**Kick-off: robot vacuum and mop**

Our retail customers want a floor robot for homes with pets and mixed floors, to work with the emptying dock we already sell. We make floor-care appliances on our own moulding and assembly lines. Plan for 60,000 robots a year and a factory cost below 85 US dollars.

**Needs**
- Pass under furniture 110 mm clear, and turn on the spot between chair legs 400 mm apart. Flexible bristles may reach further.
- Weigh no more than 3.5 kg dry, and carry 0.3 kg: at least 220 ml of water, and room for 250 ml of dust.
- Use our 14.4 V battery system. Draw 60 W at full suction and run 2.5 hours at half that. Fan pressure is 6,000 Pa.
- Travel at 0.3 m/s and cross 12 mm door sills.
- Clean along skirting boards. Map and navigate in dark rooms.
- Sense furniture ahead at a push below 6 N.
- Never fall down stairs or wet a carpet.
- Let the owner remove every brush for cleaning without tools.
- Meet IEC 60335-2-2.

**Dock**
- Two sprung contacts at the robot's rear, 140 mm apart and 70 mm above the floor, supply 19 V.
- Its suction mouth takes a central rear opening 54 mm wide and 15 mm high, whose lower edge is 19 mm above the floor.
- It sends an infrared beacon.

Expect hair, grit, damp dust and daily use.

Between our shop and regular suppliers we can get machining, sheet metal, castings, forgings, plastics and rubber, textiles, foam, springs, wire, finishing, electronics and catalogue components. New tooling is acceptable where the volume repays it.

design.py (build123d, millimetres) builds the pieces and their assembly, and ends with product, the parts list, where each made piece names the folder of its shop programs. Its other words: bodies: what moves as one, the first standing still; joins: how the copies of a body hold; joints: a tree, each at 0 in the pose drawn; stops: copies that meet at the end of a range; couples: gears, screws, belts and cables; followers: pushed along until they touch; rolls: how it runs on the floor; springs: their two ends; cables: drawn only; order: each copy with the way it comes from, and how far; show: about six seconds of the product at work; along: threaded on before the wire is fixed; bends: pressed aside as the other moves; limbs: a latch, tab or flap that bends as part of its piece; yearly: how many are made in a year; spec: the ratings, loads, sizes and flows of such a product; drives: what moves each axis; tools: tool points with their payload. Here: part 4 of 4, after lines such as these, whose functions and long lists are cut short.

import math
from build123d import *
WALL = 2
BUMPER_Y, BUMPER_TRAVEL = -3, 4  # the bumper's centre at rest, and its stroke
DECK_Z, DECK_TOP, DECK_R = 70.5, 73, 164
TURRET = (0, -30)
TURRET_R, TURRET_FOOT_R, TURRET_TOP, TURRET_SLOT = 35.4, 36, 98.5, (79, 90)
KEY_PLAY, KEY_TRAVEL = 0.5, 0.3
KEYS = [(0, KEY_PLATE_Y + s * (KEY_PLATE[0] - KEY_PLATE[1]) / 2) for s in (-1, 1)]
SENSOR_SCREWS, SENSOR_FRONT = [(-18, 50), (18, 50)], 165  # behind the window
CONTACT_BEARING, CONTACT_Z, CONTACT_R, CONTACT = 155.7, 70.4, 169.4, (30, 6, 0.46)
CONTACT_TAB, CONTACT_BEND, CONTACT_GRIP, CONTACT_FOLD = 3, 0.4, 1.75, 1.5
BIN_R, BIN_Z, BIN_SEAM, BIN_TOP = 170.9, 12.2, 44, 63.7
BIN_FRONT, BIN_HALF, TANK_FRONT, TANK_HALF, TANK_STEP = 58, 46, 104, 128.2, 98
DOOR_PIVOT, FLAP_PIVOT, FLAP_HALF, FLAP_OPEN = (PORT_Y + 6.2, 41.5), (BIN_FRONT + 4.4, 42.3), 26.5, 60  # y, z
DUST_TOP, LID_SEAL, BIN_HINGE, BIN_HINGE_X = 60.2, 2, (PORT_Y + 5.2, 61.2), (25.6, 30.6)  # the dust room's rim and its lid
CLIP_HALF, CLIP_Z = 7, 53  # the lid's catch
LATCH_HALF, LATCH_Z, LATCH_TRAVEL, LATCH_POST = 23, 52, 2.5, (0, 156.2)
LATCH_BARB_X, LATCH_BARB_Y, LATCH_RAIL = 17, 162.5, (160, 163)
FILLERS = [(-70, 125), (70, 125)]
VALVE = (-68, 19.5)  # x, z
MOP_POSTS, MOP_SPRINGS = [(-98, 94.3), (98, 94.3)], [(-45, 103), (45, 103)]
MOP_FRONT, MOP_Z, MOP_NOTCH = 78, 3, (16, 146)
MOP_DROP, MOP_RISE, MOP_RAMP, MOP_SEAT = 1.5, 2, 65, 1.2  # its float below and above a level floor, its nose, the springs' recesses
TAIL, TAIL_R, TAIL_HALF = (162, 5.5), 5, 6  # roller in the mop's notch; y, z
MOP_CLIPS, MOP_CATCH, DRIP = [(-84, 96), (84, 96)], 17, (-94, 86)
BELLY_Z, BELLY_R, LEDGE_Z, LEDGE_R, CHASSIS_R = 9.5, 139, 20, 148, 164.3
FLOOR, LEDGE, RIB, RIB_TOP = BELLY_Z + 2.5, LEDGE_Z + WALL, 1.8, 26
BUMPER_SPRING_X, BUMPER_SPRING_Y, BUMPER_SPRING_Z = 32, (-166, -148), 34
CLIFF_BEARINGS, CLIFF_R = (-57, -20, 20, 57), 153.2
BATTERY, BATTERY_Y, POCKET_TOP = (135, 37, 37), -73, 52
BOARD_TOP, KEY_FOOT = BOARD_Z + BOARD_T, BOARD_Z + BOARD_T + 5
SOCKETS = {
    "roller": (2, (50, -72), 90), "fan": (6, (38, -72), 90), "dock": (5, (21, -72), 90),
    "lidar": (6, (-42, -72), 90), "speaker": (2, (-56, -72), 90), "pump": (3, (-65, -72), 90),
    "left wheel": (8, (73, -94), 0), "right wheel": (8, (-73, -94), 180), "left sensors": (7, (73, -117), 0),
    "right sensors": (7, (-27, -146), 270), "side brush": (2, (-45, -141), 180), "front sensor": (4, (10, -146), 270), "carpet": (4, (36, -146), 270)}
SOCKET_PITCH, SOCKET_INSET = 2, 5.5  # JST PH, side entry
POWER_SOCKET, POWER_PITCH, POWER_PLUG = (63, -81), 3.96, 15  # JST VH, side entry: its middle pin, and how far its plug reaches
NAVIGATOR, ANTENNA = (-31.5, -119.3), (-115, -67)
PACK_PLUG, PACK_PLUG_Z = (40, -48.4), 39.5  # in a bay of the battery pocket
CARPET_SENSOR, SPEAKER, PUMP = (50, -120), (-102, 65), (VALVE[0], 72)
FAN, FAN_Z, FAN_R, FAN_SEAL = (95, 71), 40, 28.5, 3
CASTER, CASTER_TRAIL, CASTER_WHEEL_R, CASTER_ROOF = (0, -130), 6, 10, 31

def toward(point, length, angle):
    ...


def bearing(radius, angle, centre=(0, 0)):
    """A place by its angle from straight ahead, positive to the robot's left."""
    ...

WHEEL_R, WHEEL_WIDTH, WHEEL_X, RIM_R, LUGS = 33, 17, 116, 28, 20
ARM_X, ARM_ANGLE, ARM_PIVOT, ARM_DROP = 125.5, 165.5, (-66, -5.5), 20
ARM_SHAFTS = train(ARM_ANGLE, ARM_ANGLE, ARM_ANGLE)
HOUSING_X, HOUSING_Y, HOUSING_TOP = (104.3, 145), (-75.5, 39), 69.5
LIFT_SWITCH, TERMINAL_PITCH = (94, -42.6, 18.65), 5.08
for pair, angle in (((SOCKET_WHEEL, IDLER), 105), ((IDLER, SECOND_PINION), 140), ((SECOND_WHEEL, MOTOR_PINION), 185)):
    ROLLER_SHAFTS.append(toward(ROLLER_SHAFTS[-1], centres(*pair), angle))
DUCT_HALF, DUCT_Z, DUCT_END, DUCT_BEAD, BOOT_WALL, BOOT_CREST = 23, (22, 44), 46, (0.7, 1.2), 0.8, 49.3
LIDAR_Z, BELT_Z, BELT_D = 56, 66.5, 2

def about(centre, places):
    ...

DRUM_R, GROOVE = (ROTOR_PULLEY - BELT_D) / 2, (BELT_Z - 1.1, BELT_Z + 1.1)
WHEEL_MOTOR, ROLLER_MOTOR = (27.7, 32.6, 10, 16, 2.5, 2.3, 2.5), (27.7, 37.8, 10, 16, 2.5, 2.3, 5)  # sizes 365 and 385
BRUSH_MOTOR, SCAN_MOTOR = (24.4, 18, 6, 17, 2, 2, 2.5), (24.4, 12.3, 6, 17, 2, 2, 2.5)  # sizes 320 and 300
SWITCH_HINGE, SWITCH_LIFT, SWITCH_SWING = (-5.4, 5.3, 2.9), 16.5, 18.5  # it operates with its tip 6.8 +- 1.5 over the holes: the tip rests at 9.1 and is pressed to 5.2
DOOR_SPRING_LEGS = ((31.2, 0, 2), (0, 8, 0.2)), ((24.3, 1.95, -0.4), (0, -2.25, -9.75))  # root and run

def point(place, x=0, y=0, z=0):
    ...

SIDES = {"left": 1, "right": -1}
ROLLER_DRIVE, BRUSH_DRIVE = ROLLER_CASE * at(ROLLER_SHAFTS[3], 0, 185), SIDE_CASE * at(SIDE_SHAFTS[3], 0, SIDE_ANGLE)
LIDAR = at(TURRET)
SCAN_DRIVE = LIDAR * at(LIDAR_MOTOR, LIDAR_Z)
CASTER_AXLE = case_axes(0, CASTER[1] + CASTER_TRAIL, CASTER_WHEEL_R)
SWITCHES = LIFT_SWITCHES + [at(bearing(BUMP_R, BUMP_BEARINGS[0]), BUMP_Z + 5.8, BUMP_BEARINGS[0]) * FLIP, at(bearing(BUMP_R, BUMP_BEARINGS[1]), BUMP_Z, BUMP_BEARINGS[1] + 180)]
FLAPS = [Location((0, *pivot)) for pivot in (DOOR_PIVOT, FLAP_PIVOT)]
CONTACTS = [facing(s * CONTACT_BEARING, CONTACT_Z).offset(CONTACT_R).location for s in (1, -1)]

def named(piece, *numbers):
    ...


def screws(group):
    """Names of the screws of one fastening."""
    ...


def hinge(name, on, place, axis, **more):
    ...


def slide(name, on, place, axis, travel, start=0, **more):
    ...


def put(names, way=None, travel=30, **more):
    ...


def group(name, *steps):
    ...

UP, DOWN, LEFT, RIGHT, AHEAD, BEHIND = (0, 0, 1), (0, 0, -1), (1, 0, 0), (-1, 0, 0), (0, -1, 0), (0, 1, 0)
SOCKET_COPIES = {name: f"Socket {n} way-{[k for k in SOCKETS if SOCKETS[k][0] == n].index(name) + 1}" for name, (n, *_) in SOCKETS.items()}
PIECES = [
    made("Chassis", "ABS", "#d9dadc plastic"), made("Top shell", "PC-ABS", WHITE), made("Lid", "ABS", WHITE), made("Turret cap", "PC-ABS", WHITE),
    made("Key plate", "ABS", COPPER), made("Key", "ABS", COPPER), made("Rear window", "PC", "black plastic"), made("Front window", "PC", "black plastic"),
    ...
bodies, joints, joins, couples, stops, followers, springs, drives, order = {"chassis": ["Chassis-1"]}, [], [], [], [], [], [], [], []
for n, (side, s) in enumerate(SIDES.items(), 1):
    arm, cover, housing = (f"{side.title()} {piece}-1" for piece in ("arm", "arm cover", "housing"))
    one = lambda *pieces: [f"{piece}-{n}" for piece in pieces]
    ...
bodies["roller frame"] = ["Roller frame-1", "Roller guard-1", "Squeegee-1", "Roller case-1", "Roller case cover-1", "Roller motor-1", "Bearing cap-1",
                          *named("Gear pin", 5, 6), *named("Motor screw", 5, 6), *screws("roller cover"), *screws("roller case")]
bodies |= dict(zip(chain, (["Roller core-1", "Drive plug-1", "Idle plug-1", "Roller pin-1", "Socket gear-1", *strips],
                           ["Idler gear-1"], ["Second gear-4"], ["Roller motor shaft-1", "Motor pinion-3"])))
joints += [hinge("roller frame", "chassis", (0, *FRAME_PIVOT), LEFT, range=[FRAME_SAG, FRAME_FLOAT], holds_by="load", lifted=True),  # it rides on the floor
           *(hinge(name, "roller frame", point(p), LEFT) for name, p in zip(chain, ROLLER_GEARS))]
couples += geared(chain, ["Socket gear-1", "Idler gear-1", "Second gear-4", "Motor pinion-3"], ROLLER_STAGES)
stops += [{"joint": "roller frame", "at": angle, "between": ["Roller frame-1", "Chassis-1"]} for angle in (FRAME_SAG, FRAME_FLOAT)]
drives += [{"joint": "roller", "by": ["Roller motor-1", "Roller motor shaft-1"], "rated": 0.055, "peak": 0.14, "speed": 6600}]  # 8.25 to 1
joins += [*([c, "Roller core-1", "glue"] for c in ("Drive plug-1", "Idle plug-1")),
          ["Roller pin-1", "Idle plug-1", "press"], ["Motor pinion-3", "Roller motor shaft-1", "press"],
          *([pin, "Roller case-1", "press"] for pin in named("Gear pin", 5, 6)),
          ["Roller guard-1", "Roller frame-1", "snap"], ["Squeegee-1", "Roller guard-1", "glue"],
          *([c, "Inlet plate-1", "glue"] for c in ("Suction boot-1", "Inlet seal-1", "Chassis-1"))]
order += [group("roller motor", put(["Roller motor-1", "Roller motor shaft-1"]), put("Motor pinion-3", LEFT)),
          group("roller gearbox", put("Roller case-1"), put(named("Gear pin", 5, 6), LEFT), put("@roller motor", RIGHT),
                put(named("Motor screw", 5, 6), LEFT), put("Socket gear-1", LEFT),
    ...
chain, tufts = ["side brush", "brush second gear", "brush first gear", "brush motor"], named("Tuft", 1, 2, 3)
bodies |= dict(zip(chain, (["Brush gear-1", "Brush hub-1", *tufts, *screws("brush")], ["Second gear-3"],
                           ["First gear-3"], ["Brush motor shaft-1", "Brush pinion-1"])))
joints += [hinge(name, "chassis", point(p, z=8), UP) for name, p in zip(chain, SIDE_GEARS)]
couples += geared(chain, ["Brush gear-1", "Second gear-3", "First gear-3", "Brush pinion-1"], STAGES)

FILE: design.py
drives += [{"joint": "side brush", "by": ["Brush motor-1", "Brush motor shaft-1"], "rated": 0.04, "peak": 0.15, "speed": 900}]  # 55 to 1
joins += [*([c, "Brush hub-1", "overmould"] for c in tufts), ["Brush pinion-1", "Brush motor shaft-1", "press"],
          *([pin, "Side case-1", "press"] for pin in named("Gear pin", 7, 8))]
order += [group("side gearbox", put("Side case-1"), put(named("Gear pin", 7, 8), DOWN), put(["Brush motor-1", "Brush motor shaft-1"], UP),
                put("Brush pinion-1", DOWN), put(named("Fine screw", 1, 2), DOWN), put("Brush gear-1", DOWN, 40),
                put("First gear-3", DOWN), put("Second gear-3", DOWN), put("Side plate-1", DOWN, 40)),
          group("side brush", put(tufts), put("Brush hub-1", in_place="poured"))]  # injected round the tufts

# Lidar and fan
bodies |= {"lidar": ["Lidar platter-1", "Lidar bearing inner-1", "Lidar coil-1", "Ranging head-1", "Lidar hood-1", *screws("ranging head")],
           "lidar motor": ["Lidar motor shaft-1", "Lidar pulley-1"], "fan": ["Impeller-1"]}
joints += [hinge("lidar", "chassis", (*TURRET, LIDAR_Z + 3.5), UP), hinge("lidar motor", "chassis", point(SCAN_DRIVE), UP),
           hinge("fan", "chassis", (*FAN, FAN_Z + 20), UP)]
couples += [{"follows": "lidar motor", "drive": "lidar", "between": ["Lidar pulley-1", "Lidar platter-1"], "belt": "Lidar belt-1"}]
drives += [{"joint": "lidar", "by": ["Lidar motor-1", "Lidar motor shaft-1"], "rated": 0.0026, "peak": 0.011, "speed": 1800},
           {"joint": "fan", "by": ["Blower-1", "Impeller-1"], "rated": 0.007, "peak": 0.01, "speed": 240000}]  # 96 m/s at the blades' tips
joins += [["Lidar bearing outer-1", "Lidar base-1", "glue"], ["Lidar platter-1", "Lidar bearing inner-1", "glue"],
          ["Lidar hood-1", "Lidar platter-1", "glue"], ["Lidar pulley-1", "Lidar motor shaft-1", "press"],
          ["Lidar link-1", "Lidar base-1", "glue"], ["Lidar coil-1", "Lidar platter-1", "glue"],
          ["Fan duct-1", "Chassis-1", "weld"], ["Filter seal-1", "Fan duct-1", "glue"],
          ["Fan seal-1", "Fan duct-1", "glue"], ["Exhaust duct-1", "Blower-1", "glue"]]
order += [group("lidar", put("Lidar base-1"), put(["Lidar bearing outer-1", "Lidar bearing inner-1"], UP),
                put(["Lidar motor-1", "Lidar motor shaft-1"], DOWN), put(named("Fine screw", 3, 4), UP), put("Lidar pulley-1", UP),
                put("Lidar platter-1", UP), put("Lidar coil-1", UP), put("Ranging head-1", UP),
                put(screws("ranging head"), UP), put("Lidar hood-1", UP), put("Lidar link-1", DOWN)),
          group("fan duct", put("Fan duct-1"), put("Fan seal-1", UP), put("Filter seal-1", RIGHT)),
          group("fan", put(["Blower-1", "Impeller-1", *named("Fan mount", 1, 2, 3)]), put("Exhaust duct-1", LEFT))]

# Caster
bodies |= {"caster": ["Caster fork-1", "Caster stem-1", "Caster ring-1", "Caster pin-1"], "caster wheel": ["Caster wheel-1"], "tail roller": ["Tail roller-1"]}
joints += [hinge("caster", "chassis", (*CASTER, CASTER_ROOF + 6), UP), hinge("caster wheel", "caster", point(CASTER_AXLE), LEFT),
           hinge("tail roller", "chassis", (0, *TAIL), LEFT)]
joins += [["Caster stem-1", "Caster fork-1", "press"], ["Caster pin-1", "Caster fork-1", "press"], ["Caster ring-1", "Caster stem-1", "snap"],
          ["Caster pin-2", "Chassis-1", "press"]]
order += [group("caster", put("Caster fork-1"), put("Caster stem-1", UP), put("Caster ring-1", UP),
                put("Caster wheel-1", DOWN), put("Caster pin-1", LEFT, 40))]

# Bumper, switches and keys
bodies["bumper"] = ["Bumper-1", "Bumper strip-1", "Front window-1", "Front sensor-1", *screws("strip"), *screws("front sensor")]
joints += [slide("bumper", "chassis", (0, -CHASSIS_R, LEDGE), BEHIND, BUMPER_TRAVEL)]  # it floats in its kites, also by BUMPER_SWAY; the joint is the straight stroke
stops += [{"joint": "bumper", "at": y, "between": ["Bumper strip-1", "Chassis-1"]} for y in (0, BUMPER_TRAVEL)]
springs += [{"copy": f"Bumper spring-{n}", "from": ["bumper", [s * BUMPER_SPRING_X, BUMPER_SPRING_Y[0], BUMPER_SPRING_Z]],
             "to": ["chassis", [s * BUMPER_SPRING_X, BUMPER_SPRING_Y[1], BUMPER_SPRING_Z]]} for n, s in ((1, 1), (2, -1))]
for n, (name, place, pusher) in enumerate(zip(("left lift switch", "right lift switch", "right bump switch", "left bump switch"), SWITCHES,
                                              ("Wheel motor-1", "Wheel motor-2", "Bumper-1", "Bumper-1")), 1):
    bodies[name] = [f"Switch lever-{n}"]
    joints += [hinge(name, "chassis", point(place, *SWITCH_HINGE), [a - b for a, b in zip(point(place), point(place, z=1))], range=[0, SWITCH_SWING])]
    followers += [{"joint": name, "between": [f"Switch lever-{n}", pusher], "toward": -1}]
    joins += [[f"Switch-{n}", "Chassis-1", "glue" if n < 3 else "press"]]
for n, (name, place) in enumerate(zip(("start key", "home key"), KEYS), 1):
    bodies[name] = [f"Key-{n}", f"Key plunger-{n}"]  # the key only rests on its plunger, and has its free play alone
    joints += [slide(name, "chassis", (*place, DECK_Z), DOWN, KEY_TRAVEL, -KEY_PLAY, holds_by=[f"Key switch-{n}", f"Key plunger-{n}"])]
    stops += [{"joint": name, "at": -KEY_PLAY, "between": [f"Key-{n}", "Key plate-1"]},
              {"joint": name, "at": KEY_TRAVEL, "between": [f"Key plunger-{n}", f"Key switch-{n}"]}]
    joins += [[f"Key switch-{n}", "Main board-1", "solder"]]
joins += [["Front window-1", "Bumper-1", "weld"], ["Rear window-1", "Top shell-1", "weld"], ["Key plate-1", "Lid-1", "weld"],
          *([c, "Top shell-1", "stake"] for c in named("Charging plate", 1, 2)), *([c, "Main board-1", "solder"] for c in (*SOCKET_COPIES.values(), "Power socket-1")),
          *([c, "Chassis-1", "glue"] for c in (*named("Cliff sensor", 1, 2, 3, 4), "Carpet sensor-1", "Loudspeaker-1")),
          ["Battery pad-1", "Battery cover-1", "glue"], ["Antenna-1", "Right housing-1", "glue"]]
order += [group("board", put("Main board-1"), put([*SOCKET_COPIES.values(), "Power socket-1"], UP), *(put([f"Key switch-{n}", f"Key plunger-{n}"], UP) for n in (1, 2))),
          group("lid", put("Lid-1"), put("Key plate-1", DOWN), put(named("Key", 1, 2), DOWN)),
          group("top", put("Top shell-1"), *(put(f"Charging plate-{n}", (*bearing(1, s * CONTACT_BEARING), 0)) for n, s in ((1, 1), (2, -1))),
                put("Rear window-1", DOWN), put("Rear sensor-1", DOWN), put(screws("rear sensor"), DOWN),
                put("Turret cap-1", DOWN, 60), put(screws("cap"), DOWN), put("@lid", UP), put(screws("lid"), DOWN)),
          group("bumper", put("Bumper-1"), put("Front window-1", BEHIND), put("Front sensor-1", BEHIND), put(screws("front sensor"), BEHIND))]

# Bin and mop
hinge_pins, mop_springs, drawn = named("Hinge pin", 1, 2), named("Mop spring", 1, 2), {"latch": LATCH_TRAVEL, "bin": 120}
bodies |= {"bin": ["Bin tub-1", "Bin top-1", "Channel strip-1", "Filter frame-1", "Filter-1", "Filter mesh-1", "Tank valve-1", *named("Filler plug", 1, 2),
                   "Latch washer-1", *screws("latch"), "Latch spring-1", "Door spring-1", "Door seal-1"],
           "bin lid": ["Bin lid-1", "Lid seal-1", *hinge_pins], "latch": ["Bin latch-1"], "emptying door": ["Emptying door-1"], "inlet flap": ["Inlet flap-1"],
           "mop": ["Mop plate-1", "Mop cloth-1", *mop_springs]}
limbs = [{"name": "lid clip", "of": "Bin lid-1", "box": [[-CLIP_HALF - 7, BIN_FRONT - 8, CLIP_Z - 3], [CLIP_HALF + 7, BIN_FRONT - 0.1, BIN_TOP - WALL - 0.1]],
          "at": [0, BIN_FRONT - 1, BIN_TOP - WALL], "axis": list(RIGHT), "range": [0, 8]},
         *({"name": f"{side} mop hook", "of": "Mop plate-1", "box": [[x - 2, y - 5, MOP_Z + WALL + 0.1], [x + 2, y + 5, RIB_TOP]],
            "at": [x, y, MOP_Z + WALL], "axis": list(AHEAD if x > 0 else BEHIND), "range": [0, 4]} for side, (x, y) in zip(("right", "left"), MOP_CLIPS))]
joints += [slide("bin", "chassis", (0, 110, BIN_Z), BEHIND, drawn["bin"], comes_out=True, after={"latch": LATCH_TRAVEL}),
           slide("latch", "bin", (0, sum(LATCH_RAIL) / 2, LATCH_Z + 4), DOWN, LATCH_TRAVEL),
           hinge("bin lid", "bin", (0, *BIN_HINGE), RIGHT, range=[0, 100], after=drawn | {"lid clip": 8}, holds_by=["Bin lid-1", "Bin top-1"]),
           hinge("emptying door", "bin", (0, *DOOR_PIVOT), LEFT, range=[0, 60]),
           hinge("inlet flap", "bin", (0, *FLAP_PIVOT), LEFT, range=[0, FLAP_OPEN], holds_by="load"),
           slide("mop", "chassis", (0, MOP_POSTS[0][1], MOP_CATCH), UP, MOP_RISE, -MOP_DROP, holds_by="load", lifted=True)]  # it rides on the floor
stops += [{"joint": "latch", "at": 0, "between": ["Bin latch-1", "Latch washer-1"]},
          {"joint": "latch", "at": LATCH_TRAVEL, "between": ["Bin latch-1", "Bin top-1"]},
          {"joint": "bin", "at": 0, "between": ["Bin tub-1", "Chassis-1"]},
          {"joint": "bin lid", "at": 0, "between": ["Lid seal-1", "Bin top-1"]},
          {"joint": "emptying door", "at": 0, "between": ["Emptying door-1", "Door seal-1"]},
          {"joint": "inlet flap", "at": 0, "between": ["Inlet flap-1", "Bin tub-1"]},
          {"joint": "inlet flap", "at": FLAP_OPEN, "between": ["Inlet flap-1", "Bin top-1"]},
          {"joint": "mop", "at": -MOP_DROP, "between": ["left mop hook", "Chassis-1"]},
          {"joint": "mop", "at": MOP_RISE, "between": ["Mop plate-1", "Chassis-1"]}]
door_tips = [point(FLAPS[0], *(Vector(root) + Vector(run))) for root, run in DOOR_SPRING_LEGS]
springs += [{"copy": "Latch spring-1", "from": ["bin", [*LATCH_POST, BIN_SEAM + WALL]], "to": ["latch", [*LATCH_POST, LATCH_Z]]},
            {"copy": "Door spring-1", "from": ["bin", door_tips[0]], "to": ["emptying door", door_tips[1]]},
            *({"copy": c, "from": ["mop", [*p, MOP_Z + WALL]], "to": ["chassis", [*p, BELLY_Z + MOP_SEAT]]} for c, p in zip(mop_springs, MOP_SPRINGS))]
joins += [["Bin top-1", "Bin tub-1", "weld"], ["Channel strip-1", "Bin tub-1", "weld"], ["Filter frame-1", "Bin tub-1", "press"],
          ["Filter-1", "Filter frame-1", "glue"], ["Filter mesh-1", "Filter frame-1", "glue"], ["Tank valve-1", "Bin tub-1", "snap"], ["Door seal-1", "Bin tub-1", "glue"],
          ["Lid seal-1", "Bin lid-1", "glue"], *([c, "Bin lid-1", "press"] for c in hinge_pins),
          *([c, "Bin top-1", "snap"] for c in named("Filler plug", 1, 2)), ["Mop cloth-1", "Mop plate-1", "glue"]]  # the cloth clings to hook tape
order += [group("door", put("Emptying door-1"), put("Door spring-1", LEFT)),
          group("filter", put("Filter frame-1"), put("Filter-1", RIGHT), put("Filter mesh-1", RIGHT)),
          group("bin lid", put("Bin lid-1"), put("Lid seal-1", DOWN)),
          group("bin", put("Bin tub-1"), put("Channel strip-1", DOWN), put("Tank valve-1", AHEAD, 12), put("Door seal-1", BEHIND), put("@door", UP, 40),
                put("Inlet flap-1", UP, 40), put("Bin top-1", UP), put("@filter", UP, 50),
                put("@bin lid", path=[[0, -1, 0], [0, 0, 30]]), put("Hinge pin-1", RIGHT, 15), put("Hinge pin-2", LEFT, 15),
                put(named("Filler plug", 1, 2), UP), put("Latch spring-1", UP), put("Bin latch-1", UP), put("Latch washer-1", UP), put(screws("latch"), UP)),
          group("mop", put("Mop plate-1"), put("Mop cloth-1", DOWN), put(mop_springs, UP))]

# Final assembly
order += [group("battery cover", put("Battery cover-1"), put("Battery pad-1", UP)),
          put("Chassis-1"), put("@caster", DOWN, 50), put("Tail roller-1", DOWN), put("Caster pin-2", LEFT),
          put([*named("Cliff sensor", 1, 2, 3, 4), "Carpet sensor-1", "Loudspeaker-1"], UP, 70),
          *(put([f"Switch-{n}", f"Switch lever-{n}"], UP, 70) for n in (1, 2)), put("@fan duct", UP, 70),
          put("Pack plug-1", UP, 50), put(screws("pack plug"), UP, 50),
          put("Pump-1", UP, 70), put(screws("pump"), UP, 70),
          *(step for side in SIDES for step in (put(f"@{side} module", UP, 90), put(screws(f"{side} housing"), UP, 70))),
          put("@roller unit", UP, 80), put(named("Pivot cap", 1, 2), UP, 60), put(screws("pivot caps"), UP, 60),
          put("@side gearbox", UP, 70), put(screws("side gearbox"), UP, 60), *(put([f"Switch-{n}", f"Switch lever-{n}"], UP) for n in (3, 4)),
          put("@fan", UP, 60), put(named("Long screw", 1, 2, 3), UP, 60), put("@board", UP), put(screws("board"), UP), put("Antenna-1", UP),
          put("@lidar", UP, 50), put(screws("lidar"), UP, 50), put("Lidar belt-1", in_place="wound"),  # stretched over the hood
          put("@bin", BEHIND, 130), put("@top", UP, 90), put(screws("top"), DOWN, 70), put(named("Bumper spring", 1, 2), AHEAD),
          put("@bumper", AHEAD, 190), put("Bumper strip-1", DOWN), put(screws("strip"), DOWN),
          put("Battery-1", DOWN, 60), put("@battery cover", DOWN), put(screws("battery"), DOWN),
          put("@roller", path=[[-6.4, 0, 0], [0, 0, -60]]), put("@guard", DOWN),
          put("@side brush", DOWN), put(screws("brush"), DOWN), put("@mop", DOWN)]

def cable(d, finish, *corners, on="chassis", ends_on="chassis"):
    """From corner to corner, with bends of a little over three diameters."""
    points, through = [Vector(*corner) for corner in corners], []
    ways = [(b - a).normalized() for a, b in zip(points, points[1:])]
    for corner, before, after in zip(points[1:], ways, ways[1:]):
        reach = 3.15 * d * math.tan(math.radians(before.get_angle(after)) / 2)
        through += [(corner - before * reach, before), (corner + after * reach, after)]
    stations = [(points[0], ways[0]), *through, (points[-1], ways[-1])]
    stations = [b for a, b in zip([None, *stations], stations) if not a or (b[0] - a[0]).length > 0.3]
    return {"d": d, "finish": finish,
            "through": [[ends_on if p is points[-1] else on, [round(v, 2) for v in p], [round(v, 3) for v in way]] for p, way in stations]}


def plug(socket, pins, straight=7):
    """A lead's first two corners, out of its plug at these pins."""
    ways, place, way = SOCKETS[socket]
    aside = SOCKET_PITCH * (sum(pins) / len(pins) - (ways + 1) / 2)
    mouth = toward(toward(place, 2.6, way), aside, way + 90)
    return [(*mouth, BOARD_TOP + 2.4), (*toward(mouth, straight, way), BOARD_TOP + 2.4)]


def pair(d, socket, pins, straight, corners, ends, ends_on="chassis"):
    """A red and a black lead side by side, each with its own last corners. The red one has the first half of the pins."""
    half = len(pins) // 2
    beside = lambda corner, s: [v + s * 0.35 * d for v in corner]
    return [cable(d, finish, *plug(socket, own, straight), *(beside(c, s) for c in corners), *end, ends_on=ends_on)
            for s, finish, own, end in zip((1, -1), (RED, BLACK), (pins[:half], pins[half:]), ends)]


def from_above(x, y, z, height=10):
    return [(x, y, z + height), (x, y, z)]


def cliff_end(angle):
    return from_above(*bearing(CLIFF_R, angle), LEDGE + 11, 13)


def terminals(place, sizes, *approach):
    """The last corners to the two tabs of a motor; approach is the way back from a tab, in the motor's axes."""
    tabs = [Vector(0, s * 0.33 * sizes[0], 0.5 - sizes[1] - sizes[6]) for s in (1, -1)]
    return [[point(place, *(tab + Vector(*step))) for step in (*approach, (0, 0, 0))] for tab in tabs]


def switch_ends(n, back, spread=(-TERMINAL_PITCH, 0)):
    return [[point(SWITCHES[n], x, y, 2.9) for y in (-5 - back, -5)] for x in spread]


def link_end(angle):
    return [point(LIDAR, *toward((0, 0), 19.8, angle), LIDAR_Z - 2.6)]


def dock_loop(lane, end=51):
    """Spare length, laid under the deck behind the turret."""
    front, turn, back = 18 + 3 * lane, 3 * lane - 32, 37 - 3 * lane
    return [(x, y, 67.8) for x, y in ((48 + 3 * lane, front), (turn, front), (turn, back), (end, back))]


def contact_end(side):
    return [point(CONTACTS[side < 0], side * 13.4, z, depth) for z, depth in ((-2.6, -30), (-0.8, -CONTACT_GRIP - CONTACT[2]))]


# Supply rails
#   DOCK   19 V on the two plates. It feeds the logic through a diode, and a stand-alone BQ24610 that charges the pack at 1 A to 16.8 V, with precharge, timer and thermistor
#   CELLS  14.4 V from the pack through its protection board and a 10 A fuse; under 0.1 mA flow while the robot is off
#   VBAT   CELLS through a SUD50P04, which the start key turns on and the controller holds; a long press, or ten idle minutes off the dock, turn it off. 8.4 A with every motor stalled
#   +5V    3 A, TPS5430 from VBAT or DOCK: pump, voice amplifier, the lidar's motor, and the lidar through a switch
#   +3V3   0.8 A, AMS1117 from +5V: motion controller, navigation computer with Wi-Fi, gyro, encoders, sensors
# Loads and inputs, by the socket that their cable leaves from. Each DRV8870 has a shunt, which sets its limit and shows the controller a jam
#   left wheel, right wheel   motor on a DRV8870, limited to 1.4 A; Hall encoder on a timer input; lift switch, which stops the drives
#   roller                    motor on a DRV8870, limited to 1.9 A
#   side brush                motor on a DRV8870, limited to 0.5 A
#   fan                       VBAT, 2.8 A on two pins, to the blower's own driver; speed input and tacho
#   lidar                     switched +5V and serial data to the link; motor on an AO3400A
#   pump                      AO3400A, 0.2 A;  speaker: PAM8302A
#   left and right sensors    two cliff sensors on analogue inputs and a bump switch each, all on the chassis
#   front sensor, carpet      I2C; trigger and echo. The front sensor's lead has a loop of 100, and is plugged into it before the bumper slides on
#   dock                      charging plates to the charger; rear receivers on two inputs. These leads have a loop of 150, and are plugged in with the top shell held above
# A bump switch shares its ground pin with a cliff sensor, and the rear receivers theirs with the minus plate
# The wires of a pole that has two pins are drawn as one, and a sensor's as one sheath
# Either key pauses the robot: the controller lets the bridges' inputs fall.
RED, BLACK, GREY, BLUE = (f"{colour} rubber" for colour in ("red", "black", "grey", "blue"))
PACK_LEADS = (1.7, RED, 1), (1, BLUE, 0), (1.7, BLACK, -1)  # plus, thermistor, minus
cables = [
    *(cable(d, finish, *((POWER_SOCKET[0] + POWER_PITCH * k, POWER_SOCKET[1] + POWER_PLUG + y, BOARD_TOP + 4.2) for y in (0, 6)), (59 + 2 * k, -47 + 3 * k, 54),
            *from_above(PACK_PLUG[0] + 3 * k, PACK_PLUG[1], PACK_PLUG_Z + 4.5, 7 + k)) for d, finish, k in PACK_LEADS),
    cable(1.1, BLACK, *from_above(NAVIGATOR[0] - 6, NAVIGATOR[1] - 12, BOARD_TOP + 3, 6)[::-1], (-52, -108, 67), (-96, -82, 67), (ANTENNA[0] + 13.5, ANTENNA[1], HOUSING_TOP - 0.4)),
    *(cable(d, finish, *((PACK_PLUG[0] + 3 * k, y, z) for y, z in ((PACK_PLUG[1], PACK_PLUG_Z - 15.5), (PACK_PLUG[1], 18), (BATTERY_Y + 17.5, 18))))
      for d, finish, k in PACK_LEADS),
    *pair(1.2, "roller", (2, 1), 7, [(46, -45, 58)], terminals(ROLLER_DRIVE, ROLLER_MOTOR, (14, 0, -3)), "roller frame"),
    *pair(1.6, "fan", (1, 2, 3, 4), 5, [(56, -46, 66.5), (56, 14, 66.5), (88, 44, FAN_Z + 26.5)], [[(88 + s, FAN[1] - 13, FAN_Z + 26)] for s in (1, -1)]),
    cable(1.2, BLUE, *plug("fan", (5, 6), 4), (53.5, -45, 66.5), (53.5, 15, 66.5), (84, 44, FAN_Z + 26.5), (84, FAN[1] - 13, FAN_Z + 26)),
    cable(1.6, RED, *plug("dock", (1,), 4), (51, -55, 67.8), *dock_loop(1), (51, 100, 67.8), *contact_end(1)),
    cable(2, GREY, *plug("dock", (2, 3, 4), 5), (48, -52.5, 67.8), *dock_loop(0, 0), (0, 62, 67), (0, 152.5, 67)),
    cable(1.6, BLACK, *plug("dock", (5,), 5.5), (45, -51, 67.8), *dock_loop(-1, -14), (-14, 60, 67.8), (-46, 64, 67.8), *contact_end(-1)),
    *pair(1.2, "lidar", (1, 2), 3, [(-38, -59, 54), (-37, -48, 53.4)], [link_end(203), link_end(195)]),
    cable(1.2, BLUE, *plug("lidar", (3,), 3), (-41, -59, 54), (-39, -46, 53.4), *link_end(187)),  # the scan's data
    *pair(1.2, "lidar", (5, 6), 3, [(-46, -59, 54), (-55, -47, 53.5), (-65, -43, 43)], terminals(SCAN_DRIVE, SCAN_MOTOR, (-12, 0, -1))),
    *(cable(1, finish, *(point(LIDAR, x, -10.5, z) for z in (GROOVE[0] + 1.2, 72)), on="lidar", ends_on="lidar") for x, finish in ((1, RED), (-1, BLACK))),
    *pair(1.2, "speaker", (2, 1), 7, [(-70, -46, 61), (-70, 10, 61)], [from_above(SPEAKER[0] + 9, SPEAKER[1] + s * 2, FLOOR + 4.2, 36) for s in (1, -1)]),
    *pair(1.2, "pump", (1, 2), 7, [(-73, -50, 57), (-73, 20, 57)], [from_above(PUMP[0] + s * 2, PUMP[1] - 13, VALVE[1] + 11, 20) for s in (1, -1)]),
    *pair(1.2, "side brush", (2, 1), 4, [(-56, -138, 65)], terminals(BRUSH_DRIVE, BRUSH_MOTOR, (3, 0, -3.5))),
    cable(1.8, GREY, *plug("front sensor", (1, 2, 3, 4), 5.8), (10, -154.4, 48.5), (7, -108, 48.5), (-7, -108, 48.5), (-7, 6.5 - SENSOR_FRONT, 48.5), ends_on="bumper"),
    cable(2, GREY, *plug("carpet", (1, 2, 3, 4), 6.5), (36, -155, 42), *from_above(*CARPET_SENSOR, BELLY_Z + 12, 16)),
    cable(1.6, GREY, *plug("left sensors", (4, 5, 6)), *cliff_end(57)),
    cable(1.6, GREY, *plug("left sensors", (1, 2, 3), 6), (81.6, -121, 47), *cliff_end(20)),
    *pair(1, "left sensors", (7, 6), 3, [], switch_ends(3, 3)),
    cable(1.6, GREY, *plug("right sensors", (4, 5, 6), 5.5), (-25, -154, 47), (-64, -142, 47), (-100, -114, 47), *cliff_end(-57)),
    cable(1.6, GREY, *plug("right sensors", (1, 2, 3), 5.5), (-31, -154, 47), *cliff_end(-20)),
    *pair(1, "right sensors", (7, 6), 4, [(-42, -151, 67.8), (-60, -132, 68), (-84, -110, 68)], switch_ends(2, 5)),
    cable(4, "clear", *((x, DRIP[1], z) for x, z in ((PUMP[0], VALVE[1] + 17.5), (PUMP[0], 51), (DRIP[0], 51), (DRIP[0], FLOOR + 7))))]  # water, from the pump to the mop
for side, s in SIDES.items():
    x, (y, z), (switch_x, switch_y, _) = ARM_X - WHEEL_MOTOR[1] - 3.7, about((0, WHEEL_R), ARM_SHAFTS)[3], LIFT_SWITCH
    entry = lambda along: [(s * 79, y + along, z + 10), (s * x, y + along, z + 10)]
    common = [(s * (switch_x - along), switch_y, 13.4) for along in (0.8, TERMINAL_PITCH)]  # through the pocket's notch, and round to the switch's first terminal
    cables += [*pair(1.2, f"{side} wheel", (2, 1), 15 + 4 * s, [(s * 87, -70, 64), (s * 79, -60, 61)], [entry(2), entry(0.5)], f"{side} arm"),
               cable(2, GREY, *plug(f"{side} wheel", (3, 4, 5, 6), 14), (s * 89.5, -69, 61), (s * 79, -60, 57), *entry(-2), ends_on=f"{side} arm"),  # encoder
               *pair(1, f"{side} wheel", (7, 8), 14 - 3 * s, [(s * 92.5, -66, 56), (s * 92.5, -66, 13.4), (s * switch_x, -55, 13.4)],
                     [[(s * switch_x, switch_y - 0.6, 13.4)], common][::s])]

product = {
    "name": "Lidar robot vacuum and mop",
    "yearly": 60000,
    "pieces": {name: entry for piece in PIECES for name, entry in piece.items()},
    "bodies": bodies, "joints": joints, "joins": joins, "couples": couples, "stops": stops, "followers": followers,
    "bends": [["Suction boot-1", "Roller frame-1"]], "limbs": limbs,
    "springs": springs, "drives": drives, "cables": cables, "order": order,
    "rolls": {"along": list(AHEAD), "wheels": [["left wheel", "Tyre-1"], ["right wheel", "Tyre-2"], ["caster wheel", "Caster wheel-1"]]},
    "tools": [{"on": "Bin tub-1", "at": [0, 120, 30], "payload_kg": 0.3}],
    "show": [{"move": {"lidar": 720, "fan": 1440, "side brush": 360, "roller": 720}, "seconds": 1, "steady": True},
             {"move": {"roll": 300, "lidar": 2160, "fan": 4320, "side brush": 1440, "roller": 2880, "inlet flap": 50}, "seconds": 2.5, "steady": True},
             {"move": {"bumper": BUMPER_TRAVEL, "roller frame": 4, "lidar": 2520, "side brush": 1620}, "seconds": 0.5},
             {"move": {"roll": 150, "bumper": 0, "roller frame": 0, "caster": 180, "lidar": 3240, "side brush": 2160, "roller": 4320, "inlet flap": 0},
              "seconds": 1.5},
             {"move": {"emptying door": 55, "lidar": 3600}, "seconds": 1}],
    "spec": {"size": [346, 347, TURRET_TOP], "grams": 3100,
             "volts": 14.4, "watts": 60, "run_hours": 2.5,  # watts at full suction, hours at half of that
             "flows": [{"of": "air", "bar": 0.06, "in": [0, DUCT_END - 3, sum(DUCT_Z) / 2],
                        "out": [FAN[0] + 50, FAN[1] - FAN_R + 10, FAN_Z + 11], "open": {"inlet flap": 50}, "bore": 10},
                       {"of": "water", "bar": 0.005, "in": [*FILLERS[0], BIN_TOP - 8], "out": [VALVE[0], TANK_FRONT - 2, VALVE[1]], "bore": 1.5}]}}  # as far as the pump
